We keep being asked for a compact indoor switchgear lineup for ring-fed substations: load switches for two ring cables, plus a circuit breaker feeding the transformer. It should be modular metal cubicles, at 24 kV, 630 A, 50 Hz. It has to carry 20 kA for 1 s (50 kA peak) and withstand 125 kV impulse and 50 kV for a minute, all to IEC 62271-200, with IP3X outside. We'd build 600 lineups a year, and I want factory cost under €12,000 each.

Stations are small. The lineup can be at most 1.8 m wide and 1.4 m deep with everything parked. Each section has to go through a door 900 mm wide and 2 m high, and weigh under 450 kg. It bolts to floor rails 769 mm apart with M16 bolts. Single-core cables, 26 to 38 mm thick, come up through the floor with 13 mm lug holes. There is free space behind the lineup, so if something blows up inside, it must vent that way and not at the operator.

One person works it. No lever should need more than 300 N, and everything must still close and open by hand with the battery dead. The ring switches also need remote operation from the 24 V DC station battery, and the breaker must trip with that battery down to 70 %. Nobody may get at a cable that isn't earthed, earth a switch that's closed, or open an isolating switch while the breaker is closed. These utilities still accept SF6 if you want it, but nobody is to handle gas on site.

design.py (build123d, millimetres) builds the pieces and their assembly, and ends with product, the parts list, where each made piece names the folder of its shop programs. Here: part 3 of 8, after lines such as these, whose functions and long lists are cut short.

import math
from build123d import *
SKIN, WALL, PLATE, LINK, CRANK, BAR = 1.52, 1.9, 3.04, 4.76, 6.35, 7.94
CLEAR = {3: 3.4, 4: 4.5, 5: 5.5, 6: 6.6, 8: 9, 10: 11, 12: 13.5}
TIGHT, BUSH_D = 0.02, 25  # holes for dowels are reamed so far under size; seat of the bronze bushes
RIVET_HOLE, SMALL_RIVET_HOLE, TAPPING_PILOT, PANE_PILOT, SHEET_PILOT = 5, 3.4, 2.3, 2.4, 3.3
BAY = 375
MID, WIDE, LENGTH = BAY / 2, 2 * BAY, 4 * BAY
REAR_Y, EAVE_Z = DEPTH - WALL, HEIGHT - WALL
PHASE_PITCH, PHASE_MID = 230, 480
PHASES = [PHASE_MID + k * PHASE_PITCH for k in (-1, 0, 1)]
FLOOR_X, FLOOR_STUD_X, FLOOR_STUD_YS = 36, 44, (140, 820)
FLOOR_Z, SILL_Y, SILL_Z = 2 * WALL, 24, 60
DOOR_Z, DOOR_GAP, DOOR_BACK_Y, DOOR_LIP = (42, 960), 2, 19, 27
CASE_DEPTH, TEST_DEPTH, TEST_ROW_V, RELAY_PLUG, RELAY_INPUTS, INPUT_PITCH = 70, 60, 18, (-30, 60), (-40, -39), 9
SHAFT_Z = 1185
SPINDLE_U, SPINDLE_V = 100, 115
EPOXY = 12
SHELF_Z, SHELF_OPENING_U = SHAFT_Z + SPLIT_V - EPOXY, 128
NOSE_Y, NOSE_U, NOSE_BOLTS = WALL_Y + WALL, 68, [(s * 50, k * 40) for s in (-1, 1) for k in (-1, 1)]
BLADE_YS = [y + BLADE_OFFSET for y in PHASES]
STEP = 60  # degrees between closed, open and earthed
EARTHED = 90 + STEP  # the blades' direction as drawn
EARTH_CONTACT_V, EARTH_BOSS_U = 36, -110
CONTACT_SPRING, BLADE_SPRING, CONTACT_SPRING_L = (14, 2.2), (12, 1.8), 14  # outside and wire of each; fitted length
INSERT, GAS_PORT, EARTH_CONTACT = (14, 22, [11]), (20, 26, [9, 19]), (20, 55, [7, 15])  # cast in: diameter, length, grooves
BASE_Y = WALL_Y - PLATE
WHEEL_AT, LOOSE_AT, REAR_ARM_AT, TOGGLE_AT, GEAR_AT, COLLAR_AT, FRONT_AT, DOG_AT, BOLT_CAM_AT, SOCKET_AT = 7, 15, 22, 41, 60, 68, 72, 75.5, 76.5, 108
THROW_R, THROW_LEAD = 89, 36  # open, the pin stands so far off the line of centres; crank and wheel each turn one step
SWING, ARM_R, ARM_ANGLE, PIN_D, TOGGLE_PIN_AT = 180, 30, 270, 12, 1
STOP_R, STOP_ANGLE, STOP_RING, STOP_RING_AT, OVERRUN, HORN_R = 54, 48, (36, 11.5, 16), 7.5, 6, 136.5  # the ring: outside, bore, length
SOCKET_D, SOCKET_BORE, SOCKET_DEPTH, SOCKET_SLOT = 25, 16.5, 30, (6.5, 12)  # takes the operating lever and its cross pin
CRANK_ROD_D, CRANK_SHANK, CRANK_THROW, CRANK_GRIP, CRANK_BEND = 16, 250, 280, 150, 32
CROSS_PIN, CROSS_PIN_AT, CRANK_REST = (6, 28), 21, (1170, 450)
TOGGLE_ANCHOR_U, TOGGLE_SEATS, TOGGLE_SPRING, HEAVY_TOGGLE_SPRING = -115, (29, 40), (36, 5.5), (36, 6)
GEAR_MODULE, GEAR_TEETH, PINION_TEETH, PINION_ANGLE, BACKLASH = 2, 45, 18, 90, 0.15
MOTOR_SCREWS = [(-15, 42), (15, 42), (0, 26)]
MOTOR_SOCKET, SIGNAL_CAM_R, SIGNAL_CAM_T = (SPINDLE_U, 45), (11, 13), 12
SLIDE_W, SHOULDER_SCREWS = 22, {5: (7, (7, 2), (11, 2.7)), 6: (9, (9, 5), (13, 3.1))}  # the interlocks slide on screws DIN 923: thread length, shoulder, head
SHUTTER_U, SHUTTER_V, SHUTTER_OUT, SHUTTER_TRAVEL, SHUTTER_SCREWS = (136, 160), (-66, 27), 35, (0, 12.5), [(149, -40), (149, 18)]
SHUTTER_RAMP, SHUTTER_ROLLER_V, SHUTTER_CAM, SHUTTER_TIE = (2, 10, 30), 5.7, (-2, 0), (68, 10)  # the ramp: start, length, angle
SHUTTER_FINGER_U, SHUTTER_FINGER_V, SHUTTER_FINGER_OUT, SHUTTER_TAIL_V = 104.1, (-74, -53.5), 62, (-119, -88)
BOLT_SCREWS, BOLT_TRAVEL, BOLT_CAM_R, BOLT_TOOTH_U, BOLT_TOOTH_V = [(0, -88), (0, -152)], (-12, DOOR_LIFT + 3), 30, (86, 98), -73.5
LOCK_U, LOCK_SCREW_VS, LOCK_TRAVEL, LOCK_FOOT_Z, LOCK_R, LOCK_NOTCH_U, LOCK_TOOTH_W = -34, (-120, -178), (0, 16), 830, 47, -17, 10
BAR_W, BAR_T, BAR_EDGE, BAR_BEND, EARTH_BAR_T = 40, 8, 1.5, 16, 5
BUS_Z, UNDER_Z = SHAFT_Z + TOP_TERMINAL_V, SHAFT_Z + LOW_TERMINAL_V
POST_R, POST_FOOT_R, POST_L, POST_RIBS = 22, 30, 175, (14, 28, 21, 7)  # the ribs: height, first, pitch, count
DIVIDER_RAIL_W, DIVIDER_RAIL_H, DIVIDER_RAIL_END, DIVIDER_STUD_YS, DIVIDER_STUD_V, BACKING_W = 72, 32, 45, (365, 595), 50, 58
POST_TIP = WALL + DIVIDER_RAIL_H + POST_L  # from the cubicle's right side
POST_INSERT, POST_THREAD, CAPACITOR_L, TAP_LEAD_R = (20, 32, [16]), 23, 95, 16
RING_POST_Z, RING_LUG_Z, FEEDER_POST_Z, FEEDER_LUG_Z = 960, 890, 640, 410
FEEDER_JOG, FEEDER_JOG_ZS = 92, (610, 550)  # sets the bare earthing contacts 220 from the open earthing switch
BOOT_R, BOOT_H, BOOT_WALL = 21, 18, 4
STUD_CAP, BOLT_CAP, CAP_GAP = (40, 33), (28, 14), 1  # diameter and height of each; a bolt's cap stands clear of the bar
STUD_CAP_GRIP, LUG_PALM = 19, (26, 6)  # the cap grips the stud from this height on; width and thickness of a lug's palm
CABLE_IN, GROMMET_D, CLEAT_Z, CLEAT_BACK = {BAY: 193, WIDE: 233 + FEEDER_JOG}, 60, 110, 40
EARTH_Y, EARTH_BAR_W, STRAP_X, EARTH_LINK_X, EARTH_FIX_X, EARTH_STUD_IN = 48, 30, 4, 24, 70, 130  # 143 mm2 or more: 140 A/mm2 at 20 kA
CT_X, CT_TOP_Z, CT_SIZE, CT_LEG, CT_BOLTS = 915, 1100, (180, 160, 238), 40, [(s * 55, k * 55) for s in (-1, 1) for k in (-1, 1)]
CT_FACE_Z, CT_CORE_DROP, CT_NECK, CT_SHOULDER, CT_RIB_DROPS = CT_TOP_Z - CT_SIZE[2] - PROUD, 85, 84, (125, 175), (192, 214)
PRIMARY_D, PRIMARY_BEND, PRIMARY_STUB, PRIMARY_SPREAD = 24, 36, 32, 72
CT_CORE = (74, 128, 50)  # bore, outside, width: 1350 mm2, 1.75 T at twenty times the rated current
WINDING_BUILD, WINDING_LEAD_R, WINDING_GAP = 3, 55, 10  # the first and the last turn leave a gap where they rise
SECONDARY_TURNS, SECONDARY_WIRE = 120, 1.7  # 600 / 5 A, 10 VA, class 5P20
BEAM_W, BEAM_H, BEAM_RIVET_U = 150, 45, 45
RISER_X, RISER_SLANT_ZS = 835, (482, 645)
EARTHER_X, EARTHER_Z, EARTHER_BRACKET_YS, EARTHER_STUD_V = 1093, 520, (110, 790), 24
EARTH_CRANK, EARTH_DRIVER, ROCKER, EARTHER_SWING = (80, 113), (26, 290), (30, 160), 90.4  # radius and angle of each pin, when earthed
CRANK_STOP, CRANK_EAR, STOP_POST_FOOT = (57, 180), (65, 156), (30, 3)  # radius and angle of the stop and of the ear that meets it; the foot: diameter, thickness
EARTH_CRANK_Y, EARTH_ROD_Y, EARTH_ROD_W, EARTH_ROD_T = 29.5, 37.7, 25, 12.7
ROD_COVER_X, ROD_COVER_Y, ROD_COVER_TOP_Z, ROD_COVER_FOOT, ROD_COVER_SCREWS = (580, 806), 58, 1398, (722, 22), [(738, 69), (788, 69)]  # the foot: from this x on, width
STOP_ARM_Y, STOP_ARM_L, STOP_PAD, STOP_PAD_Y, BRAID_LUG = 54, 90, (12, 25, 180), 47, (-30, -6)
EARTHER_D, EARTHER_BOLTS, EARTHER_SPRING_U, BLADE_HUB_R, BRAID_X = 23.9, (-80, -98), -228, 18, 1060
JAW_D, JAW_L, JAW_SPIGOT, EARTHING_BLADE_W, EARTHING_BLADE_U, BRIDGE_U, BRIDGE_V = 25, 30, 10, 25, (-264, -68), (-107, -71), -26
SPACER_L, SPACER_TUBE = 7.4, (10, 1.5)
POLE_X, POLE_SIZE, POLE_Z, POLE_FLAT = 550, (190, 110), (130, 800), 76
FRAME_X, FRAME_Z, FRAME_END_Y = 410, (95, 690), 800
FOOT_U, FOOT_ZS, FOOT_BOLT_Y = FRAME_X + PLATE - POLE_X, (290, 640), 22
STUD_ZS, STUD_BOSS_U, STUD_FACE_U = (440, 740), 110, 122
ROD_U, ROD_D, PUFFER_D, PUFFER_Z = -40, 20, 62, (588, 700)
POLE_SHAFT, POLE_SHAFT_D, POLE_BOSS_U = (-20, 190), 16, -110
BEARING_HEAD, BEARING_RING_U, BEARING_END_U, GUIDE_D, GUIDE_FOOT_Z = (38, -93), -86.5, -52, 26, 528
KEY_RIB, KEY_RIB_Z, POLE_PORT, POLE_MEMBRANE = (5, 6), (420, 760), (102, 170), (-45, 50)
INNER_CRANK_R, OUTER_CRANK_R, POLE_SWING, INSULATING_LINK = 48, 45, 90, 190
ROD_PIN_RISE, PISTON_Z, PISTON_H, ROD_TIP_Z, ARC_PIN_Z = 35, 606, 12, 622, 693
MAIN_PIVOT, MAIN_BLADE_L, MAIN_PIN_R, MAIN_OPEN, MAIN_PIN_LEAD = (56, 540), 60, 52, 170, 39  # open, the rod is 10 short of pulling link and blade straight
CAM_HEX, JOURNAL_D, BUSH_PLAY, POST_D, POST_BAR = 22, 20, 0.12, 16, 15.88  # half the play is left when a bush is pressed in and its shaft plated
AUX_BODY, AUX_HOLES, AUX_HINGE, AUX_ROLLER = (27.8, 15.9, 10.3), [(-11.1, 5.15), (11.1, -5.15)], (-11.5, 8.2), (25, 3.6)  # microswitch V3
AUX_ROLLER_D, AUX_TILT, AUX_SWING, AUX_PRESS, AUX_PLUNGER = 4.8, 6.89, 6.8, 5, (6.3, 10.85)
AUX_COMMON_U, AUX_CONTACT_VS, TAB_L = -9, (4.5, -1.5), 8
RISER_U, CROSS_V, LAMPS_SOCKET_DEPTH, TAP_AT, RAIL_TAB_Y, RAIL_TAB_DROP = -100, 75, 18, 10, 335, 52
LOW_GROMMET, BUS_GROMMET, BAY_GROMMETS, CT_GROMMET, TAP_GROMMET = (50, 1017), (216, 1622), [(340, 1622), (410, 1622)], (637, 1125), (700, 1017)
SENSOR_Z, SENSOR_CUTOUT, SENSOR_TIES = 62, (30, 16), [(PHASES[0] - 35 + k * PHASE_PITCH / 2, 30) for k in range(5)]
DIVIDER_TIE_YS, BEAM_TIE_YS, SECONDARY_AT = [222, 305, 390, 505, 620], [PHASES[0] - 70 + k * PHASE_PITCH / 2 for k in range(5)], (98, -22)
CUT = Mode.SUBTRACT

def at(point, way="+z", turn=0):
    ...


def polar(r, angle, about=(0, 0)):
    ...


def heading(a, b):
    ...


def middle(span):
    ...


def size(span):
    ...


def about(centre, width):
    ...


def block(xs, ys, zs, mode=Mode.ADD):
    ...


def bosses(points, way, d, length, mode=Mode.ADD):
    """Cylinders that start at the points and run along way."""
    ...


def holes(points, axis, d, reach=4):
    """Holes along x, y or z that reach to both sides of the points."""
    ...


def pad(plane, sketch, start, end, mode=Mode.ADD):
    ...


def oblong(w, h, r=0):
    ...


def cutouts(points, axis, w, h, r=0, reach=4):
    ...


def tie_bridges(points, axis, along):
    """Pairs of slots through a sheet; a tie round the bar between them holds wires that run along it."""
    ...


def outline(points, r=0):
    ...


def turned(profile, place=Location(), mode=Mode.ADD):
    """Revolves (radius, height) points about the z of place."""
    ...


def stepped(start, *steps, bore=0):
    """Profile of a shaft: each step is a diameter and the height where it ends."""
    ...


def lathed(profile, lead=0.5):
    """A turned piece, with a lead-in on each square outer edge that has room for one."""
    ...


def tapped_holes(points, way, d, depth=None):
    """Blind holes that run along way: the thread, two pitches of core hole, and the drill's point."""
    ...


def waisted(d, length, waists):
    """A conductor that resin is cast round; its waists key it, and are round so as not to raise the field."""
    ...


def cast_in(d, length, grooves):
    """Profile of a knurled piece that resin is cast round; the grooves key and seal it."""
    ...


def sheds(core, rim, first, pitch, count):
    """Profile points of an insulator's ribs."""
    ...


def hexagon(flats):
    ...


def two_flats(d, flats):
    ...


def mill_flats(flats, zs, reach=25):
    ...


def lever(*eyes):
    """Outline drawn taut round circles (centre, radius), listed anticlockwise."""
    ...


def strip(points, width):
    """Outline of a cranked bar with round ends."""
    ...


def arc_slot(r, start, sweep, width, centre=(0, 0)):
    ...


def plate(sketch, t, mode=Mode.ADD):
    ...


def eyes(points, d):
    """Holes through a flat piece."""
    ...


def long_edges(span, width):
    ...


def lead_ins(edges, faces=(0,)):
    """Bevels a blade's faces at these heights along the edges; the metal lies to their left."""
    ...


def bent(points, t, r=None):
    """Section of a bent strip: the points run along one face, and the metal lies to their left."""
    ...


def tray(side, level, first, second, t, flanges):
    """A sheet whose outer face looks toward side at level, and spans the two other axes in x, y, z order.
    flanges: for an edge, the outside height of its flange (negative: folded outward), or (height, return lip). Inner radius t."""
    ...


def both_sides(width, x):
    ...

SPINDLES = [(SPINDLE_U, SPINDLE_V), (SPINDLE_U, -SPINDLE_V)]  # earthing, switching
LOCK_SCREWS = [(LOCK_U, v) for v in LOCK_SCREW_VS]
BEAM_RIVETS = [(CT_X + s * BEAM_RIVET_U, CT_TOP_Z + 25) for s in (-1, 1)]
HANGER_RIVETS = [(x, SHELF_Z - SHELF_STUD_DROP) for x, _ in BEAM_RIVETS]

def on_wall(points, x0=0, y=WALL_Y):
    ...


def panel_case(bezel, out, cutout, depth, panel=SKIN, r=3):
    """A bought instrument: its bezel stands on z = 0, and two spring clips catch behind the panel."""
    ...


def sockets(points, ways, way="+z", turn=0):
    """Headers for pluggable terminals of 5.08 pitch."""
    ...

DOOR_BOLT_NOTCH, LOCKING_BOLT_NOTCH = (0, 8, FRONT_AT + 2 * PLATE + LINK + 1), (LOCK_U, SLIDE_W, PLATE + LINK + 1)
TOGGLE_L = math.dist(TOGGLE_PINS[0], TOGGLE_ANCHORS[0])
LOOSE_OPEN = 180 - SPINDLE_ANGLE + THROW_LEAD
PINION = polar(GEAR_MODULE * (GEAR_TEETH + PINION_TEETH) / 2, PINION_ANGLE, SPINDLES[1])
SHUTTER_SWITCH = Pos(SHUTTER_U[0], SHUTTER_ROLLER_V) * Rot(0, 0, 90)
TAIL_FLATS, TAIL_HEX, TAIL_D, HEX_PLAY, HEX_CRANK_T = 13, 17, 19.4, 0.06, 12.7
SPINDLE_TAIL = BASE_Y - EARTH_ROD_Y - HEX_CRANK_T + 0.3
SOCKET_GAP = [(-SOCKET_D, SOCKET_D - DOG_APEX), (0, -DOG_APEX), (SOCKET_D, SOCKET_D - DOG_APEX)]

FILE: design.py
def make_spindle():
    """Two dogs leave the lever's pin a quarter turn of play: past dead centre the spindle runs ahead of the hand."""
    with BuildPart() as spindle:
        lathed(stepped(SPINDLE_TAIL, (TAIL_D, BASE_Y - EARTH_ROD_Y), (JOURNAL_D - BUSH_PLAY, LOOSE_AT + CRANK), (21.92, COLLAR_AT), (30, FRONT_AT - 0.3), (SOCKET_D - 0.1, SOCKET_AT)))
        bosses([(0, 0, SOCKET_AT)], "-z", SOCKET_BORE, SOCKET_DEPTH, CUT)
        for turn in (0, 180):
            pad(Plane.XY, Rot(0, 0, turn) * outline(SOCKET_GAP), SOCKET_AT - SOCKET_SLOT[1], SOCKET_AT, CUT)
        pad(Plane.XY, oblong(40, 40) - hexagon(TAIL_HEX), SPINDLE_TAIL, BASE_Y - EARTH_ROD_Y, CUT)
        tapped_holes([(0, 0, SPINDLE_TAIL)], "+z", 8)
    return spindle.part


OPERATING_LEVER = [(0, 0), (0, CRANK_SHANK), (CRANK_THROW, CRANK_SHANK), (CRANK_THROW, CRANK_SHANK + CRANK_GRIP)]


def make_operating_lever():
    """Goes into any spindle's socket; between operations it lies on the roof."""
    with BuildPart() as rod:
        with BuildLine(Plane.XZ) as path:
            FilletPolyline(*OPERATING_LEVER, radius=CRANK_BEND)
        with BuildSketch():
            Circle(CRANK_ROD_D / 2)
        sweep(path=path.wire())
        ends = rod.edges().group_by(Axis.Z)
        chamfer(ends[0] + ends[-1], 1.5)
        holes([(0, 0, CROSS_PIN_AT)], "x", CROSS_PIN[0] - TIGHT, CRANK_ROD_D)
    return rod.part


def make_toggle_arm():
    with BuildPart() as arm:
        plate(lever(((0, 0), 18), ((ARM_R, 0), 12)), CRANK)
        eyes([(0, 0)], 22)
        eyes([(ARM_R, 0)], PIN_D - TIGHT)
    return arm.part


def make_loose_crank():
    """Its two ears take the stop ring between them, with one step of play."""
    ring = STOP_ANGLE - LOOSE_OPEN
    with BuildPart() as crank:
        plate(lever(((0, 0), 43), (polar(STOP_R + 1, ring - 28), 9), (polar(STOP_R + 1, ring + STEP + 28), 9), ((THROW_R, 0), 13)), CRANK)
        plate(arc_slot(STOP_R, ring, STEP, STOP_RING[0] + 0.1), CRANK, CUT)
        plate(arc_slot(ARM_R, ARM_ANGLE - LOOSE_OPEN, STEP - SWING, PIN_D + 0.2), CRANK, CUT)
        eyes([(0, 0)], BUSH_D)
        eyes([(THROW_R, 0)], PIN_D - TIGHT)
    return crank.part


def make_crank_bush():
    with BuildPart() as bush:
        lathed(stepped(0.3, (30, LOOSE_AT), (BUSH_D + 0.05, LOOSE_AT + CRANK), bore=20), 0.3)
    return bush.part


def involute_teeth(teeth):
    pitch = GEAR_MODULE * teeth / 2
    base, tip, root = pitch * math.cos(math.radians(20)), pitch + GEAR_MODULE, pitch - 1.25 * GEAR_MODULE

    def half(r):
        roll = [math.acos(min(base / radius, 1)) for radius in (pitch, r)]
        return math.degrees((math.pi * GEAR_MODULE / 2 - BACKLASH) / (2 * pitch) + math.tan(roll[0]) - roll[0] - math.tan(roll[1]) + roll[1])

    radii = (max(base, root), pitch, tip)
    with BuildSketch() as gear:
        with BuildLine():
            for angle in [360 * k / teeth for k in range(teeth)]:
                for side in (-1, 1):
                    ThreePointArc(*[polar(r, angle + side * half(r)) for r in radii])
                    if base > root:
                        Line(polar(root, angle + side * half(root)), polar(base, angle + side * half(base)))
                Line(polar(tip, angle - half(tip)), polar(tip, angle + half(tip)))
                Line(polar(root, angle + half(root)), polar(root, angle + 360 / teeth - half(root)))
        make_face()
    return gear.sketch


def make_spindle_gear():
    with BuildPart() as gear:
        plate(involute_teeth(GEAR_TEETH), COLLAR_AT - GEAR_AT)
        eyes([(0, 0)], 22)
        eyes([(ARM_R, 0)], PIN_D)
    return gear.part


def make_motor_pinion():
    with BuildPart() as pinion:
        pad(Plane.XY, involute_teeth(PINION_TEETH), GEAR_AT, COLLAR_AT)
        bosses([(0, 0, GEAR_AT)], "-z", 13.9, 25)
    return pinion.part


def make_gear_motor():
    socket = seen_from(PINION, MOTOR_SOCKET)  # looks through the drive's front plate
    with BuildPart() as motor:
        pad(Plane.XY, Pos(0, 17.5) * oblong(46, 65, 8), 24, GEAR_AT - 2)
        bosses([(0, 48, TOGGLE_AT + 2)], "+y", 40, 70)
        bosses([(u, v, FRONT_AT) for u, v in MOTOR_SCREWS], "-z", 10, 15)
        bosses([(u, v, FRONT_AT) for u, v in MOTOR_SCREWS], "-z", 4, 10, CUT)
        bosses([(0, 0, GEAR_AT)], "-z", 14, 25.2, CUT)
        block(about(socket[0], 18), about(socket[1], 20), (TOGGLE_AT + 12, FRONT_AT - 1))
        sockets([(*socket, FRONT_AT - 1)], 2)
    return motor.part


def make_locking_disc():
    """Turns with the disconnector's switching spindle: a notch for open, and one for closed."""
    with BuildPart() as disc:
        bosses([(0, 0, 0)], "+z", 2 * LOCK_R, LINK)
        cutouts([(s * LOCK_NOTCH_U, -s * LOCK_R, 0) for s in (-1, 1)], "z", LOCK_TOOTH_W + 1.5, 44, 1, 10)
        eyes([(0, 0)], 30.2)
        eyes([polar(ARM_R, ARM_ANGLE)], PIN_D - TIGHT)
    return disc.part


def slide_slots(screws, travel, screw=6):
    """Their ends stop the bolt on its screws' shoulders."""
    d = SHOULDER_SCREWS[screw][1][0]
    cutouts([(u, v - middle(travel), 0) for u, v in screws], "z", d + 0.4, size(travel) + d, d / 2, 10)


def make_locking_bolt():
    """The breaker's closing button lifts it into the disc, and the closed breaker keeps it there. While the disconnector
    is on its way, the disc's rim keeps the bolt down, and the bolt bars the button."""
    stem, tooth, arm = about(LOCK_U, SLIDE_W), about(SPINDLE_U + LOCK_NOTCH_U, LOCK_TOOTH_W), (-194, -179)
    with BuildPart() as bolt:
        block(stem, (LOCK_FOOT_Z - SHAFT_Z, LOCK_SCREW_VS[0] + 15), (0, LINK))
        block((stem[0], tooth[1]), arm, (0, LINK))
        block(tooth, (arm[0], -SPINDLE_V), (0, LINK))
        eyes([SPINDLES[1]], 2 * LOCK_R + 2)
        slide_slots(LOCK_SCREWS, LOCK_TRAVEL)
    return bolt.part


def signal_lobe(angle):
    base, crest = SIGNAL_CAM_R
    return lever(((0, 0), base), (polar(6, angle), crest - 6))


def make_bolt_cam():
    """Its sector stands over the door bolt unless the cable is earthed; then its lobe presses the inner auxiliary switch."""
    with BuildPart() as cam:
        with BuildSketch():
            Circle(BOLT_CAM_R)
            add(outline([(0, 0), polar(2 * BOLT_CAM_R, 143), (-2 * BOLT_CAM_R, -BOLT_CAM_R), (-6, -BOLT_CAM_R), (-6, -6)]), mode=Mode.INTERSECT)
            add(signal_lobe(90))
        extrude(amount=CRANK)
        plate(Rot(0, 0, EARTHED) * two_flats(12.2, 9.2), CRANK, CUT)
    return cam.part


def make_signal_cam():
    """Presses the outer auxiliary switch when the switch is closed."""
    with BuildPart() as cam:
        plate(signal_lobe(90 - 2 * STEP), SIGNAL_CAM_T)
        plate(Rot(0, 0, EARTHED) * two_flats(12.2, 9.2), SIGNAL_CAM_T, CUT)
    return cam.part


def auxiliary_seat(crest):
    """Place of a switch over its cam, whose crest presses the lever in."""
    u, v = polar(math.hypot(*AUX_ROLLER), heading((0, 0), AUX_ROLLER) + AUX_TILT - AUX_PRESS, AUX_HINGE)
    return Pos(u, crest + AUX_ROLLER_D / 2 + v) * Rot(0, 0, 180)


def auxiliary_screws(place, crest):
    return [tuple((place * auxiliary_seat(crest) * Pos(*p)).position)[:2] for p in AUX_HOLES]


def drive_switch_screws():
    return auxiliary_screws(Pos(), SIGNAL_CAM_R[1]) + auxiliary_screws(SHUTTER_SWITCH, SHUTTER_CAM[1])


def make_auxiliary_switch():
    w, h, t = AUX_BODY
    with BuildPart() as body:
        plate(oblong(w, h, 1), t)
        for zs in ((0, 2.4), (t - 2.4, t)):  # ears for the lever's pin
            block(about(AUX_HINGE[0], 3), about(h / 2 + 0.2, 2), zs)
        holes([(*AUX_HINGE, t / 2)], "z", 1.6, t / 2 - 1)
        eyes(AUX_HOLES, 3.1)
        cutouts([(0, 0, t)], "z", 14, 8, reach=0.25)
        holes([(AUX_PLUNGER[0], h / 2, t / 2)], "y", 4, 6)
        block(about(AUX_COMMON_U, 0.5), (-h / 2 - TAB_L, 1 - h / 2), about(t / 2, 4.8))
        for v in AUX_CONTACT_VS:  # normally closed, normally open
            block((w / 2 - 1, w / 2 + TAB_L), about(v, 0.5), about(t / 2, 4.8))
        holes([(AUX_COMMON_U, 3 - h / 2 - TAB_L, t / 2)], "x", 1.6, 1)
        holes([(w / 2 + TAB_L - 3, v, t / 2) for v in AUX_CONTACT_VS], "y", 1.6, 1)
    return body.part


def make_auxiliary_lever():
    (reach, rise), t = AUX_ROLLER, AUX_BODY[2]
    with BuildPart() as arm:
        with Locations(Pos(*AUX_HINGE, t / 2) * Rot(0, 0, AUX_TILT)):
            Cylinder(0.7, t - 2.2)
            with Locations((reach / 2, 0.65)):
                Box(reach, 0.5, 4.4)
            with Locations(*[(reach, rise - 1.5, z) for z in about(0, 3.9)]):
                Box(3, AUX_ROLLER_D / 2 + 1, 0.5)
            with Locations(AUX_ROLLER):
                Cylinder(AUX_ROLLER_D / 2, 3.2)
                Cylinder(0.8, 5)
        bosses([(*AUX_PLUNGER, t / 2)], "-y", 3, 4)
    return arm.part


def make_door_bolt():
    """Stands on the door's grip, so that the door can only be lifted when the cam lets the bolt rise.
    Without a door it drops, and its tooth bars the dog on the switching spindle."""
    (left, right), (near, far), nose, foot = about(0, SLIDE_W), BOLT_TOOTH_U, -BOLT_CAM_R - 2, DOOR_Z[1] + WALL - SHAFT_Z
    with BuildPart() as bolt:
        plate(outline([(left, -181), (right, -181), (right, -65), (near, -65), (near, BOLT_TOOTH_V), (far, BOLT_TOOTH_V), (far, -50), (left, -50)], 1), LINK)
        block(about(0, 10), (-50, nose), (0, LINK))
        block(about(0, DOOR_BOLT_NOTCH[1]), (foot, -181), (0, LINK))
        slide_slots(BOLT_SCREWS, BOLT_TRAVEL)
    return bolt.part


def make_motor_shutter():
    """Hangs before the switching spindle's socket, and its finger before the padlock eye. It must be lifted for the lever
    or for a padlock, which then keep it up; in its first 4 mm its ramp opens a switch in the motor's lead."""
    (web, edge), (low, high), (start, length, angle), finger, out = SHUTTER_U, SHUTTER_V, SHUTTER_RAMP, SHUTTER_FINGER_U, SHUTTER_OUT
    (left, right), (foot, neck), step, fold_end, cam_h = about(SPINDLE_U, 24), SHUTTER_TAIL_V, -40, start - 6, 14
    with BuildPart() as shutter:
        pad(Plane.XZ, bent([(finger + 2 * WALL, out), (web, out), (web, 0), (edge, 0)], WALL), -step, -low)
        pad(Plane.XZ, bent([(web, cam_h), (web, 0), (edge, 0)], WALL), -fold_end, -step)
        block((web + 2 * WALL, edge), (fold_end, high), (0, WALL))
        pad(Plane.XY, bent([polar(length, 90 - angle, (web, start)), (web, start), (web, fold_end)], WALL), 2 * WALL, cam_h)
        face = [(finger + 2 * WALL, low), (finger + 2 * WALL, neck), (left, neck), (left, foot), (right, foot), (web - WALL, neck), (web - WALL, low)]
        pad(Plane.XY, outline(face), out, out + WALL)
        pad(Plane.XZ, bent([(finger, SHUTTER_FINGER_OUT), (finger, out), (finger + 3 * WALL, out)], WALL), -SHUTTER_FINGER_V[1], -SHUTTER_FINGER_V[0])
        cutouts([(SPINDLE_U, foot, out)], "z", CROSS_PIN[0] + 2, 18)  # passes the lever's cross pin
        slide_slots(SHUTTER_SCREWS, SHUTTER_TRAVEL, 5)
    return shutter.part


def make_spindle_dog():
    pin = polar(ARM_R, ARM_ANGLE)
    with BuildPart() as dog:
        plate(lever(((0, 0), 18), (pin, 10)), CRANK)
        plate(outline([(-15, 37), (-29, 27), (-29, -5), (0, -18), (0, 15), (-15, 15)], 1), CRANK)
        eyes([(0, 0)], SOCKET_D + 0.1)
        eyes([pin], PIN_D - TIGHT)
    return dog.part


def toggle_head(seat, d, end):
    lathed(stepped(-11, (24, seat - 4), (TOGGLE_SPRING[0], seat), (d, end)))
    holes([(0, 0, 0)], "x", PIN_D + 0.1, 20)


def make_toggle_rod():
    with BuildPart() as rod:
        toggle_head(TOGGLE_SEATS[0], 11.9, 140)
    return rod.part


def make_toggle_tube():
    with BuildPart() as tube:
        toggle_head(TOGGLE_SEATS[1], 21, 130)
        bosses([(0, 0, 130)], "-z", 12, 90, CUT)
    return tube.part


def coil_spring(outer, wire, length):
    with BuildPart() as spring:
        turned(stepped(0, (outer, length), bore=outer - 2 * wire))
    return spring.part


def pull_spring(sizes, ends, pins):
    """A tension spring whose eyes bear on pins of these diameters at its ends."""
    outer, wire = sizes
    r, length = (outer - wire) / 2, math.dist(*ends) + middle(pins) + wire
    with BuildPart() as spring:
        turned(stepped(2 * r, (outer, length - 2 * r), bore=outer - 2 * wire))
        for z, way in ((r, "+z"), (length - r, "-z")):
            with Locations(at((0, 0, z), "+y")):
                Torus(r, wire / 2)
            bosses([(r, 0, z)], way, 0.9 * wire, r + wire)
        block(about(0, 2 * outer), about(0, 2 * outer), (0, length), Mode.INTERSECT)
    return spring.part


def make_toggle_spring():  # free 175, 22 N/mm: 590 N at rest, 1290 N on dead centre, 30 J
    return coil_spring(*TOGGLE_SPRING, TOGGLE_L - sum(TOGGLE_SEATS))


def make_heavy_toggle_spring():  # throws the cable earthing switch too; free 171, 35 N/mm: 800 N and 1920 N, 44 J
    return coil_spring(*HEAVY_TOGGLE_SPRING, TOGGLE_L - sum(TOGGLE_SEATS))


def make_contact_spring():  # free 17.1: 180 N on the breaker's and the cable earthing switch's blades
    return coil_spring(*CONTACT_SPRING, CONTACT_SPRING_L)


def make_blade_spring():  # free 17.5: 90 N at each end of the rotor's blades; a fault current draws the pair together harder
    return coil_spring(*BLADE_SPRING, CONTACT_SPRING_L)


# ======================================================================== Copper, dividers, transformers

SWITCH_XS = (MID, BAY + MID, LENGTH - MID)
STUD_X, FEEDER_X, FEEDER_LUG_X = POLE_X + STUD_FACE_U, BAY + WIDE - POST_TIP, BAY + WIDE - POST_TIP - FEEDER_JOG
HALF, LAP = BAR_T / 2, BAR_W / 2
SHORT_BUSBAR = [(-LAP, HALF), (BAY + LAP, HALF)]
LONG_BUSBAR = [(-LAP, BAR_T + HALF), (45, BAR_T + HALF), (85, HALF), (WIDE + LAP, HALF)]
RING_PAD = [(MID + LAP, UNDER_Z - HALF), (BAY - POST_TIP - HALF, UNDER_Z - HALF), (BAY - POST_TIP - HALF, RING_LUG_Z - LAP)]

FEEDER_PAD = [(CT_X + CT_LEG + LAP, CT_FACE_Z - HALF), (FEEDER_X - HALF, CT_FACE_Z - HALF), (FEEDER_X - HALF, FEEDER_JOG_ZS[0]), (FEEDER_LUG_X - HALF, FEEDER_JOG_ZS[1]), (FEEDER_LUG_X - HALF, FEEDER_LUG_Z - LAP)]
DROPPER = [(SWITCH_XS[1] - LAP, UNDER_Z - HALF), (STUD_X + HALF, UNDER_Z - HALF), (STUD_X + HALF, STUD_ZS[1] - LAP)]
RISER = [(STUD_X + HALF, STUD_ZS[0] - LAP), (STUD_X + HALF, RISER_SLANT_ZS[0]), (RISER_X + HALF, RISER_SLANT_ZS[1]), (RISER_X + HALF, CT_FACE_Z - HALF), (CT_X - CT_LEG + LAP, CT_FACE_Z - HALF)]


def copper_bar(points):
    """Round-edged bar, bent flat along (x, z) points of its middle line."""
    with BuildPart() as bar:
        with BuildLine(Plane.XZ) as path:
            FilletPolyline(*points, radius=BAR_BEND) if len(points) > 2 else Line(*points)
        start, ahead = (Vector(x, 0, z) for x, z in points[:2])
        with BuildSketch(Plane(origin=start, x_dir=(0, 1, 0), z_dir=ahead - start)):
            RectangleRounded(BAR_W, BAR_T, BAR_EDGE)
        sweep(path=path.wire())
    return bar.part


def busbar(points, xs):
    with BuildPart() as bar:
        add(copper_bar(points))
        holes([(x, 0, BAR_T) for x in xs], "z", CLEAR[10], 10)
    return bar.part


def make_short_busbar():
    return busbar(SHORT_BUSBAR, (0, BAY))


def make_long_busbar():
    return busbar(LONG_BUSBAR, (0, WIDE))


def make_busbar_shim():
    with BuildPart() as shim:
        turned(stepped(0, (30, BAR_T), bore=10.5))
    return shim.part


def make_field_cap():
    with BuildPart() as cap:
        turned([(32, 0), (37, 0), (36, 28), (30, 37), (0, 37), (0, 24.6), (8.6, 24.6), (8.6, 19), (14, 19), (14, 32), (27, 32), (31, 26)])
        block((-40, 40), about(0, BAR_W + 1), (0, 2 * BAR_T + 0.5), CUT)
    return cap.part


def boot_outline(grow=0):
    return strip([(0, 0), (RING_POST_Z - RING_LUG_Z, 0)], 2 * (BOOT_R + grow))


def make_terminal_boot():
    """Pressed on the lug bolt's head, it shields the terminal's bolts and edges toward the nearest earth."""
    flats = HEXAGONS[12][0]
    with BuildPart() as boot:
        plate(boot_outline(), BOOT_H)
        fillet(boot.edges().group_by(Axis.Z)[-1], 1.5 * BOOT_WALL)
        plate(boot_outline(-BOOT_WALL), BOOT_H - BOOT_WALL, CUT)
        turned(stepped(1, (flats + 10, BOOT_H - BOOT_WALL), bore=flats + 1.6))
    return boot.part


def domed_cap(sizes, hollow):
    turned(stepped(0, sizes))
    fillet(edges().group_by(Axis.Z)[-1], 2 * BOOT_WALL)
    turned(hollow, mode=CUT)


def make_stud_cap():
    """Pushed on the end of a cable stud, it shields thread and nut; the lug's palm leaves by its notch."""
    width, thick = LUG_PALM
    with BuildPart() as cap:
        domed_cap(STUD_CAP, stepped(0, (30, STUD_CAP_GRIP), (11.6, STUD_CAP[1] - BOOT_WALL)))
        block((0, BAR_W), about(0, width), (0, thick), CUT)
    return cap.part


def make_bolt_cap():
    """Pushed on the head of each live bolt in a cable room that no boot covers."""
    with BuildPart() as cap:
        domed_cap(BOLT_CAP, stepped(0, (21, CONICAL_T), (HEXAGONS[10][0] + 1.2, BOLT_CAP[1] - 1.5 * BOOT_WALL)))
    return cap.part


def cable_pad(path, post_z):
    (start_x, top_z), (post_x, _), (x, end_z) = path[0], path[1], path[-1]
    with BuildPart() as bar:
        add(copper_bar(path))
        holes([(start_x - LAP, 0, top_z)], "z", CLEAR[10], 10)
        holes([(post_x, 0, post_z)], "x", CLEAR[10], 10)
        holes([(x, 0, end_z + LAP)], "x", CLEAR[12], 10)  # stud M12 for the cable lug
    return bar.part


def make_ring_pad():
    return cable_pad(RING_PAD, RING_POST_Z)


def make_feeder_pad():
    with BuildPart() as bar:
        add(cable_pad(FEEDER_PAD, FEEDER_POST_Z))
        holes([(FEEDER_LUG_X, 0, EARTHER_Z)], "x", JAW_SPIGOT, 10)
    return bar.part


def make_dropper():
    with BuildPart() as bar:
        add(copper_bar(DROPPER))
        holes([(SWITCH_XS[1], 0, UNDER_Z)], "z", CLEAR[10], 10)
        holes([(STUD_X, 0, STUD_ZS[1])], "x", CLEAR[10], 10)
    return bar.part


def make_riser():
    with BuildPart() as bar:
        add(copper_bar(RISER))
        holes([(STUD_X, 0, STUD_ZS[0])], "x", CLEAR[10], 10)
        holes([(CT_X - CT_LEG, 0, CT_FACE_Z)], "z", CLEAR[10], 10)
    return bar.part


POST_INSERT_SEATS = [at((0, 0, POST_L), "-z"), Pos()]  # head, foot


def make_post_insert():
    with BuildPart() as insert:
        add(waisted(*POST_INSERT))
        tapped_holes([(0, 0, 0)], "+z", 10, POST_THREAD)
    return insert.part


def make_divider_capacitor():
    """Ceramic rod under the post's live insert; its lower lead ends in the tap's push-on tab."""
    top = POST_L - POST_INSERT[1]
    foot = top - CAPACITOR_L
    with BuildPart() as capacitor:
        turned(stepped(foot, (POST_INSERT[0], top)))
        block((-TAP_LEAD_R, 0), about(0, 6.3), (foot - 0.8, foot))
        block(about(-TAP_LEAD_R, 0.8), about(0, 6.3), (TAP_AT, foot))
        block((-POST_FOOT_R - TAB_L, 0.4 - TAP_LEAD_R), about(0, 6.3), about(TAP_AT, 0.8))
    return capacitor.part


def make_divider_post():
    """Widens toward its foot, which takes 350 N m at 50 kA peak: 17 MPa in the resin, 13 kN in the bolt."""
    insert, capacitor, (high, first, pitch, count) = waisted(*POST_INSERT), make_divider_capacitor(), POST_RIBS
    cores = [POST_FOOT_R + (POST_R - POST_FOOT_R) * (k + 1) / (count + 1) for k in range(count)]
    ribs = [p for k, core in enumerate(cores) for p in sheds(core, core + high, first + k * pitch, pitch, 1)]
    with BuildPart() as post:
        turned([(0, 0), (POST_FOOT_R, 0), *ribs, (POST_R, POST_L), (0, POST_L)])
        with Locations(*POST_INSERT_SEATS):
            add(insert, mode=CUT)
        add(capacitor, mode=CUT)
    return post.part


def hat(crown, height, foot, t=WALL):
    """Hat section whose feet lie on 0 and whose crown's outer face lies at height."""
    return bent([(-foot, 0), (t - crown, 0), (t - crown, height - t), (crown - t, height - t), (crown - t, 0), (foot, 0)], t)


def make_divider_rail():
    with BuildPart() as rail:
        pad(Plane.YZ, hat(DIVIDER_RAIL_W / 2, DIVIDER_RAIL_H, DIVIDER_STUD_V + 11, PLATE), PHASES[0] - DIVIDER_RAIL_END, PHASES[2] + DIVIDER_RAIL_END)
        holes([(y, 0, DIVIDER_RAIL_H) for y in PHASES], "z", CLEAR[10])
        holes([(y, -s * DIVIDER_STUD_V, 0) for y, s in zip(DIVIDER_STUD_YS, (-1, 1))], "z", CLEAR[6])
        tie_bridges([(y, DIVIDER_RAIL_W / 2, DIVIDER_RAIL_H / 2) for y in DIVIDER_TIE_YS], "y", "x")
    return rail.part


def make_backing_bar():
    """Lies under the rail's crown, and takes the pull of the posts' bolts out to its webs."""
    with BuildPart() as bar:
        plate(Pos(PHASE_MID, 0) * oblong(2 * (PHASE_PITCH + DIVIDER_RAIL_END), BACKING_W, 4), BAR)
        eyes([(y, 0) for y in PHASES], CLEAR[10])
    return bar.part


def make_cleat_rail():
    with BuildPart() as rail:
        tray("-x", 0, (PHASES[0] - 45, PHASES[2] + 45), (FLOOR_Z, CLEAT_Z + 35), WALL, {"-z": 32, "+z": 14})
        holes([(0, y, CLEAT_Z) for y in PHASES], "x", CLEAR[8])
        cutouts([(0, y, SENSOR_Z) for y in PHASES], "x", *SENSOR_CUTOUT)
        tie_bridges([(0, *p) for p in SENSOR_TIES], "x", "y")
    return rail.part


def make_cable_cleat():
    with BuildPart() as cleat:
        pad(Plane.XZ, Pos(0, 35) * oblong(80, 70, 10), -25, 25)
        holes([(0, 0, CLEAT_BACK)], "y", 36, 30)
        bosses([(0, 0, 0)], "+z", 8, 17, CUT)
    return cleat.part


def make_current_sensor():
    with BuildPart() as sensor:
        panel_case((40, 22), 8, SENSOR_CUTOUT, 10, WALL)
        bosses([(0, -11, CLEAT_BACK)], "+y", 70, 22)
        holes([(0, 0, CLEAT_BACK)], "y", 42, 30)
    return sensor.part


def make_cable_grommet():
    r = GROMMET_D / 2
    with BuildPart() as grommet:
        turned([(r - 3, -WALL - 1.5), (r + 2, -WALL - 1.5), (r + 2, -WALL), (r, -WALL), (r, 0), (r + 4, 0), (r + 4, 2), (r - 1, 3), (12, 36), (0, 36), (0, 34), (10.5, 34), (r - 3, 2)])
    return grommet.part


def make_earth_bar(width=BAY):
    with BuildPart() as bar:
        block(both_sides(width, EARTH_LINK_X - 15), about(0, EARTH_BAR_W), (0, EARTH_BAR_T))
        eyes([(x, 0) for x in both_sides(width, EARTH_LINK_X)], CLEAR[10])
        eyes([(EARTH_FIX_X, 0)], CLEAR[8])
        eyes([(width - EARTH_STUD_IN, 0)], CLEAR[12])  # stud M12 for the station earth and the cable screens
        if width == WIDE:
            eyes([(BRAID_X - BAY, 0)], CLEAR[10])
    return bar.part


def make_long_earth_bar():
    return make_earth_bar(WIDE)


def make_earth_link():
    with BuildPart() as link:
        plate(oblong(2 * FLOOR_X - 1, EARTH_BAR_W, 2), LINK)
        eyes([(s * EARTH_LINK_X, 0) for s in (-1, 1)], CLEAR[10])
    return link.part


STAR_X, STAR_Z = MID + EARTH_BOSS_U - LINK, SHAFT_Z + EARTH_CONTACT_V


def make_star_bar():
    """Joins the three earth contacts."""
    with BuildPart() as bar:
        block((EARTH_Y - EARTH_BAR_W / 2, BLADE_YS[2] + 15), about(0, EARTH_BAR_W), (0, LINK))
        eyes([(y, 0) for y in [EARTH_Y, *BLADE_YS]], CLEAR[8])
    return bar.part


def make_earth_strap():
    foot, knee = SILL_Z + EARTH_BAR_T, STAR_Z - 45
    with BuildPart() as strap:
        pad(Plane.XZ, bent([(STAR_X - LINK, STAR_Z + EARTH_BAR_W / 2), (STAR_X - LINK, knee), (STRAP_X, knee), (STRAP_X, foot), (EARTH_LINK_X + 15, foot)], LINK), *about(0, EARTH_BAR_W))
        holes([(STAR_X, 0, STAR_Z)], "x", CLEAR[8], 10)
        holes([(EARTH_LINK_X, 0, foot)], "z", CLEAR[10], 10)
    return strap.part


def make_transformer_beam():
    """Riveted to the front wall; its rear end is folded up, and hangs from the shelf."""
    with BuildPart() as beam:
        tray("-z", CT_TOP_Z, about(CT_X, BEAM_W), (NOSE_Y, REAR_Y - 0.5), WALL, {"-x": BEAM_H, "+x": BEAM_H, "-y": BEAM_H, "+y": SHELF_Z - CT_TOP_Z - 5})
        holes([(CT_X + u, y + v, CT_TOP_Z) for y in PHASES for u, v in CT_BOLTS], "z", CLEAR[8])
        holes(on_wall(BEAM_RIVETS, y=NOSE_Y) + on_wall(HANGER_RIVETS, y=REAR_Y), "y", RIVET_HOLE)
        tie_bridges([(CT_X + BEAM_W / 2, y, CT_GROMMET[1]) for y in BEAM_TIE_YS], "x", "y")
    return beam.part


# A current transformer is drawn about the middle of its base, from which it hangs. The primary is one turn through a ring core.
PRIMARY_LEG = [(CT_LEG, CT_FACE_Z - CT_TOP_Z), (CT_LEG, CT_FACE_Z - CT_TOP_Z + PRIMARY_STUB), (PRIMARY_SPREAD, -CT_CORE_DROP)]
PRIMARY = [(-x, z) for x, z in PRIMARY_LEG] + PRIMARY_LEG[::-1]
PRIMARY_ENDS = [(x, 0, z) for x, z in (PRIMARY[0], PRIMARY[-1])]
CORE_SEAT = at((0, 0, -CT_CORE_DROP), "+x", -90)
CT_INSERT_SEATS = [at((u, v, 0), "-z") for u, v in CT_BOLTS]


def primary_loop():
    with BuildPart() as bar:
        with BuildLine(Plane.XZ) as path:
            FilletPolyline(*PRIMARY, radius=PRIMARY_BEND)
        with BuildSketch(Plane(origin=PRIMARY_ENDS[0])):
            Circle(PRIMARY_D / 2)
        sweep(path=path.wire())
    return bar.part


def make_transformer_primary():
    with BuildPart() as primary:
        add(primary_loop())
        tapped_holes(PRIMARY_ENDS, "+z", 10)
    return primary.part


def core_section(grow=0):
    bore, outside, width = CT_CORE
    return Plane.XZ * Pos((bore + outside) / 4, 0) * oblong((outside - bore) / 2 + 2 * grow, width + 2 * grow, grow)


def make_transformer_core():
    with BuildPart() as core:
        revolve(core_section(), Axis.Z)
    return core.part


def wound_ring():
    with BuildPart() as ring:
        revolve(core_section(WINDING_BUILD), Axis.Z)
        pad(Plane.XY, Pos(-WINDING_LEAD_R, 0) * oblong(WINDING_GAP, WINDING_GAP, 2), 0, CT_CORE[2], CUT)
        revolve(core_section(), Axis.Z)
        bosses([(-WINDING_LEAD_R, s * INPUT_PITCH, 0) for s in (-1, 1)], "+z", SECONDARY_WIRE, SECONDARY_AT[0] - 14)  # its ends, to S1 and S2
    return ring.part


def make_secondary_winding():
    with BuildPart() as winding:
        add(wound_ring())
        revolve(core_section(), Axis.Z, mode=CUT)
    return winding.part


def secondary_block(mode=Mode.ADD):
    u, top = SECONDARY_AT
    block((u - 14, u + 8), about(0, 4 * INPUT_PITCH), (top - 30, top), mode)
    block((u - 14, u - 12), about(0, 4 * INPUT_PITCH + 4), (top - 30, top), mode)  # keys it in the resin


def make_secondary_terminals():  # S1, and S2 twice
    u, top = SECONDARY_AT
    with BuildPart() as terminals:
        secondary_block()
        cutouts([(u, k * INPUT_PITCH, top) for k in (-1, 0, 1)], "z", 6, 4.6, reach=8)
    return terminals.part


def make_transformer_body():
    (length, width, height), primary, ring = CT_SIZE, primary_loop(), wound_ring()
    flank = [(width / 2, 0), (width / 2, -CT_SHOULDER[0]), (CT_NECK / 2, -CT_SHOULDER[1]), (CT_NECK / 2, -height)]
    with BuildPart() as body:
        pad(Plane.YZ, outline(flank + [(-y, z) for y, z in flank[::-1]], 12), *about(0, length))
        ends = body.edges().group_by(Axis.X)
        fillet(ends[0] + ends[-1], 8)
        for drop in CT_RIB_DROPS:  # creepage ribs
            pad(Plane.XY, oblong(length + 24, CT_NECK + 24, 20), *about(-drop, 6))
        add([primary, CORE_SEAT * ring], mode=CUT)
        secondary_block(CUT)
        for place in CT_INSERT_SEATS:
            turned(cast_in(*INSERT), place, CUT)
    return body.part


# ======================================================================== Cable earthing switch, as seen from the front
# The disconnector's toggle spring throws it too
# Its crank is loose like the disconnector's: the blades stay open until the spring is 30 degrees past dead centre,
# and then swing a quarter turn. An arm on their shaft ends each swing on a polyurethane pad.

EARTH_SPINDLE, EARTHER = (SWITCH_XS[1] + SPINDLE_U, SHAFT_Z + SPINDLE_V), (EARTHER_X, EARTHER_Z)
EARTH_CRANK_PIN, DRIVER_PIN, ROCKER_PIN = polar(*EARTH_CRANK), polar(*EARTH_DRIVER), polar(*ROCKER)
EARTH_ROD_ENDS = [(c[0] + p[0], c[1] + p[1]) for c, p in ((EARTH_SPINDLE, EARTH_CRANK_PIN), (EARTHER, ROCKER_PIN))]


def keyed_crank(pin, d, flats, pin_d=10, t=CRANK):
    with BuildPart() as crank:
        plate(lever(((0, 0), d / 2 + 8), (pin, max(11.5, pin_d))), t)
        plate(two_flats(d, flats + 0.1), t, CUT)
        eyes([pin], pin_d)
    return crank.part


def hexagon_crank(pin, hub_r, pin_d, blank):
    """Its bore is broached; the blank has a round one."""
    with BuildPart() as crank:
        plate(lever(((0, 0), hub_r), (pin, 11.5)), HEX_CRANK_T)
        eyes([(0, 0)], TAIL_HEX - 0.5) if blank else plate(hexagon(TAIL_HEX + HEX_PLAY), HEX_CRANK_T, CUT)
        eyes([pin], pin_d)
    return crank.part


def flat_link(length, width, t, d, count=2):
    with BuildPart() as link:
        plate(lever(((0, 0), width / 2), ((length, 0), width / 2)), t)
        eyes([(length * k / (count - 1), 0) for k in range(count)], d)
    return link.part


def make_earthing_crank():
    """Earthed, it stands near dead centre, where the blades' pad can't stop it: its ear meets a stop ring."""
    with BuildPart() as crank:
        plate(lever(((0, 0), EARTH_DRIVER[0] + 12), (EARTH_CRANK_PIN, 12.5), (polar(*CRANK_EAR), 9)), BAR)
        plate(arc_slot(*EARTH_DRIVER, STEP - SWING, 10.2), BAR, CUT)
        plate(arc_slot(*CRANK_STOP, STEP, STOP_RING[0] + 0.1), BAR, CUT)
        eyes([(0, 0)], JOURNAL_D)
        eyes([EARTH_CRANK_PIN], 10)
    return crank.part


def make_stop_post():
    """Its screw draws it against the front wall and the drive's base."""
    with BuildPart() as post:
        lathed(stepped(0, STOP_POST_FOOT, (PIN_D, STOP_POST_FOOT[1] + STOP_RING[2] + 3)))
        tapped_holes([(0, 0, 0)], "+z", 8)
    return post.part


def make_earthing_driver(blank=False):
    return hexagon_crank(DRIVER_PIN, 16, 10 - TIGHT, blank)


def make_earthing_rocker():
    return keyed_crank(ROCKER_PIN, JOURNAL_D, TAIL_FLATS, t=BAR)


def make_earthing_rod():
    """Cranked round the spindle and the blades' shaft. It buckles at 9.8 kN; dry contacts ask 2.9 kN."""
    length = math.dist(*EARTH_ROD_ENDS)
    with BuildPart() as rod:
        plate(strip([(0, 0), (85, 33), (200, 0), (length - 50, -12), (length, 0)], EARTH_ROD_W), EARTH_ROD_T)
        eyes([(0, 0), (length, 0)], 10)
    return rod.part


def make_rod_cover():
    """Boxes in the crank and the rod's slot against front wall, shelf and tank, and so shuts the busbar room off from the cable room."""
    depth, (foot_x, foot_w), across = ROD_COVER_Y - NOSE_Y - 0.5, ROD_COVER_FOOT, (NOSE_Y, 2 * ROD_COVER_Y)
    with BuildPart() as box:
        tray("+y", ROD_COVER_Y, ROD_COVER_X, (SHELF_Z, ROD_COVER_TOP_Z), SKIN, {"-x": depth, "+x": depth, "+z": depth, "-z": -foot_w})
        block((BAY, foot_x), across, (SHELF_Z, SHELF_Z + 2 * SKIN), CUT)
        block((BAY, SWITCH_XS[1] + NOSE_U + 1), across, (SHELF_Z, SHELF_Z + EPOXY + 0.5), CUT)  # steps over the tank's nose
        holes([(*p, SHELF_Z) for p in ROD_COVER_SCREWS], "z", CLEAR[4])
    return box.part


def make_rod_spacer():
    with BuildPart() as spacer:
        lathed(stepped(0, (JOURNAL_D + 8, EARTH_CRANK_Y - NOSE_Y - 0.4), bore=JOURNAL_D))
    return spacer.part


def make_earthing_shaft():
    front, rear = EARTHER_BRACKET_YS
    with BuildPart() as shaft:
        lathed(stepped(EARTH_CRANK_Y + 0.3, (JOURNAL_D - 0.1, front + 0.3), (EARTHER_D, rear - 0.3), (JOURNAL_D - 0.1, rear + 10)))
        mill_flats(TAIL_FLATS, (EARTH_CRANK_Y, EARTH_CRANK_Y + BAR))
        tapped_holes([(0, 0, EARTH_CRANK_Y + 0.3)], "+z", 8)
    return shaft.part


def make_stop_arm():
    """One leg lies on the pad when the blades are closed, the other when they are open; the earthing lead is bolted to it."""
    reach = BAY + WIDE - WALL - STOP_PAD[0] - EARTHER_X
    with BuildPart() as arm:
        with BuildSketch():
            Circle(reach - 0.5)
            for side, angle in ((-1, 90), (1, 270 - EARTHER_SWING)):
                add(Rot(0, 0, angle) * outline([(0, side * (reach - 2)), (25, side * reach), (STOP_ARM_L, side * reach), (STOP_ARM_L, side * 4), (0, side * (2 - reach))], 1))
        extrude(amount=EARTH_ROD_T)
        eyes([(0, 0)], JOURNAL_D)
        eyes([BRAID_LUG], 10)
    return arm.part


def make_stop_pad():
    t, w, length = STOP_PAD
    with BuildPart() as cushion:
        block((-t, 0), (0, w), about(0, length))
    return cushion.part


def make_earthing_contact():
    """Its spigot is brazed into the feeder's bar; the blades grip the silvered flats of its domed tongue."""
    with BuildPart() as contact:
        turned(stepped(-BAR_T, (JAW_SPIGOT - 0.1, 0), (JAW_D, JAW_L)))
        fillet(contact.edges().group_by(Axis.Z)[-1], TONGUE_R)
        mill_flats(BAR, (0, JAW_L))
    return contact.part


def make_star_bridge():
    """Joins the blades of two phases in copper."""
    gap, top = about(0, PHASE_PITCH - BAR - 2 * CRANK), EARTHING_BLADE_W / 2
    with BuildPart() as bridge:
        pad(Plane.YZ, bent([(gap[0], top), (gap[0], BRIDGE_V), (gap[1], BRIDGE_V), (gap[1], top)], LINK), *BRIDGE_U)
        holes([(u, y, 0) for u in EARTHER_BOLTS for y in gap], "y", CLEAR[6], 10)
    return bridge.part


def make_blade_hub():
    with BuildPart() as hub:
        plate(lever(((0, 0), BLADE_HUB_R), ((EARTHER_BOLTS[1], 0), EARTHING_BLADE_W / 2 - 0.5)), BAR)
        eyes([(0, 0)], EARTHER_D + 0.3)
        eyes([(u, 0) for u in EARTHER_BOLTS], CLEAR[6])
    return hub.part


def make_blade_spacer():
    """Keeps the open blades apart, a little closer than their contact is wide."""
    d, wall = SPACER_TUBE
    with BuildPart() as spacer:
        turned(stepped(0, (d, SPACER_L), bore=d - 2 * wall))
    return spacer.part


EARTHING_BLADE_EDGES = long_edges(EARTHING_BLADE_U, EARTHING_BLADE_W)


def make_earthing_blade():
    with BuildPart() as blade:
        plate(Pos(middle(EARTHING_BLADE_U), 0) * oblong(size(EARTHING_BLADE_U), EARTHING_BLADE_W, 6), CRANK)
        eyes([(u, 0) for u in (*EARTHER_BOLTS, EARTHER_SPRING_U)], CLEAR[6])
        lead_ins(EARTHING_BLADE_EDGES)
    return blade.part


def make_earthing_bracket():
    wall = BAY + WIDE - WALL - EARTHER_X
    with BuildPart() as bracket:
        tray("-z", 0, (-22, wall), about(0, 2 * EARTHER_STUD_V + 24), PLATE, {"+x": 36})
        eyes([(0, 0)], JOURNAL_D)
        holes([(wall, s * EARTHER_STUD_V, 22) for s in (-1, 1)], "x", CLEAR[6])
    return bracket.part


# ======================================================================== Breaker poles, drawn open
# The rod runs 68 mm in about 45 ms. The main blades part after 18 mm, and stand 13 mm clear when the arcing contacts part
# after 31 mm, at 2 m/s; the piston raises the cold gas by 1.7 bar before the pin clears the nozzle. The contacts are greased.

INNER_PIN = polar(INNER_CRANK_R, -POLE_SWING / 2, POLE_SHAFT)  # (y, z)
OUTER_PIN = polar(OUTER_CRANK_R, 90 - POLE_SWING / 2, POLE_SHAFT)
ROD_FOOT_Z = INNER_PIN[1] + math.sqrt(INSULATING_LINK**2 - INNER_PIN[0] ** 2)
ROD_PIN, BLADE_PIN = (ROD_U, ROD_FOOT_Z + ROD_PIN_RISE), polar(MAIN_PIN_R, MAIN_OPEN + MAIN_PIN_LEAD, MAIN_PIVOT)  # (x, z)
OUTER_CRANK_X = FRAME_X + 6
TIE_X, DRIVE_LINK_X, INNER_CRANK_U = OUTER_CRANK_X + 7, OUTER_CRANK_X + 14, ROD_U - 10.5
BACK_Y = 25  # the frame's front, where the drive is bolted on
BACK_BOLTS = [(FRAME_X + 22, z) for z in (270, 665)]
BASE_BOLTS = [(x, BACK_Y + 20) for x in (510, 600)]
CONTACT_BLOCK, CONTACT_TIP_Z, PIVOT_TIP_Z, TONGUE_R, ROOT_R = (35, 30, 40), 593, MAIN_PIVOT[1] + 13, 10, 4.5
NOZZLE_SEAT, NOZZLE_BARB = (45, 6), (46.2, 4)  # diameter and height of each
PISTON_PORTS = [polar(14, 90 * k) for k in range(4)]
POLE_LID_T, GUIDE_TOP_Z, GUIDE_NECK_D, GUIDE_HEAD = 14, PUFFER_Z[0] + EPOXY, GUIDE_D + 4, (36, 4)  # the head: diameter, height over the puffer's floor
ROD_SLOTS, SLOT_R = [(6.35, (-20, 14)), (6.6, (22, 98))], 3  # for the two links: width, span from the foot's pin
POLE_INSERTS = {
    "Insert M8": [at((FOOT_U, s * FOOT_BOLT_Y, z), "+x") for z in FOOT_ZS for s in (-1, 1)],
    "Gas port": [at((POLE_PORT[0], 0, POLE_PORT[1]), "-x")],
}


def stadium(grow=0):
    with BuildSketch() as shape:
        SlotOverall(POLE_SIZE[0] + 2 * grow, POLE_SIZE[1] + 2 * grow)
    return shape.sketch
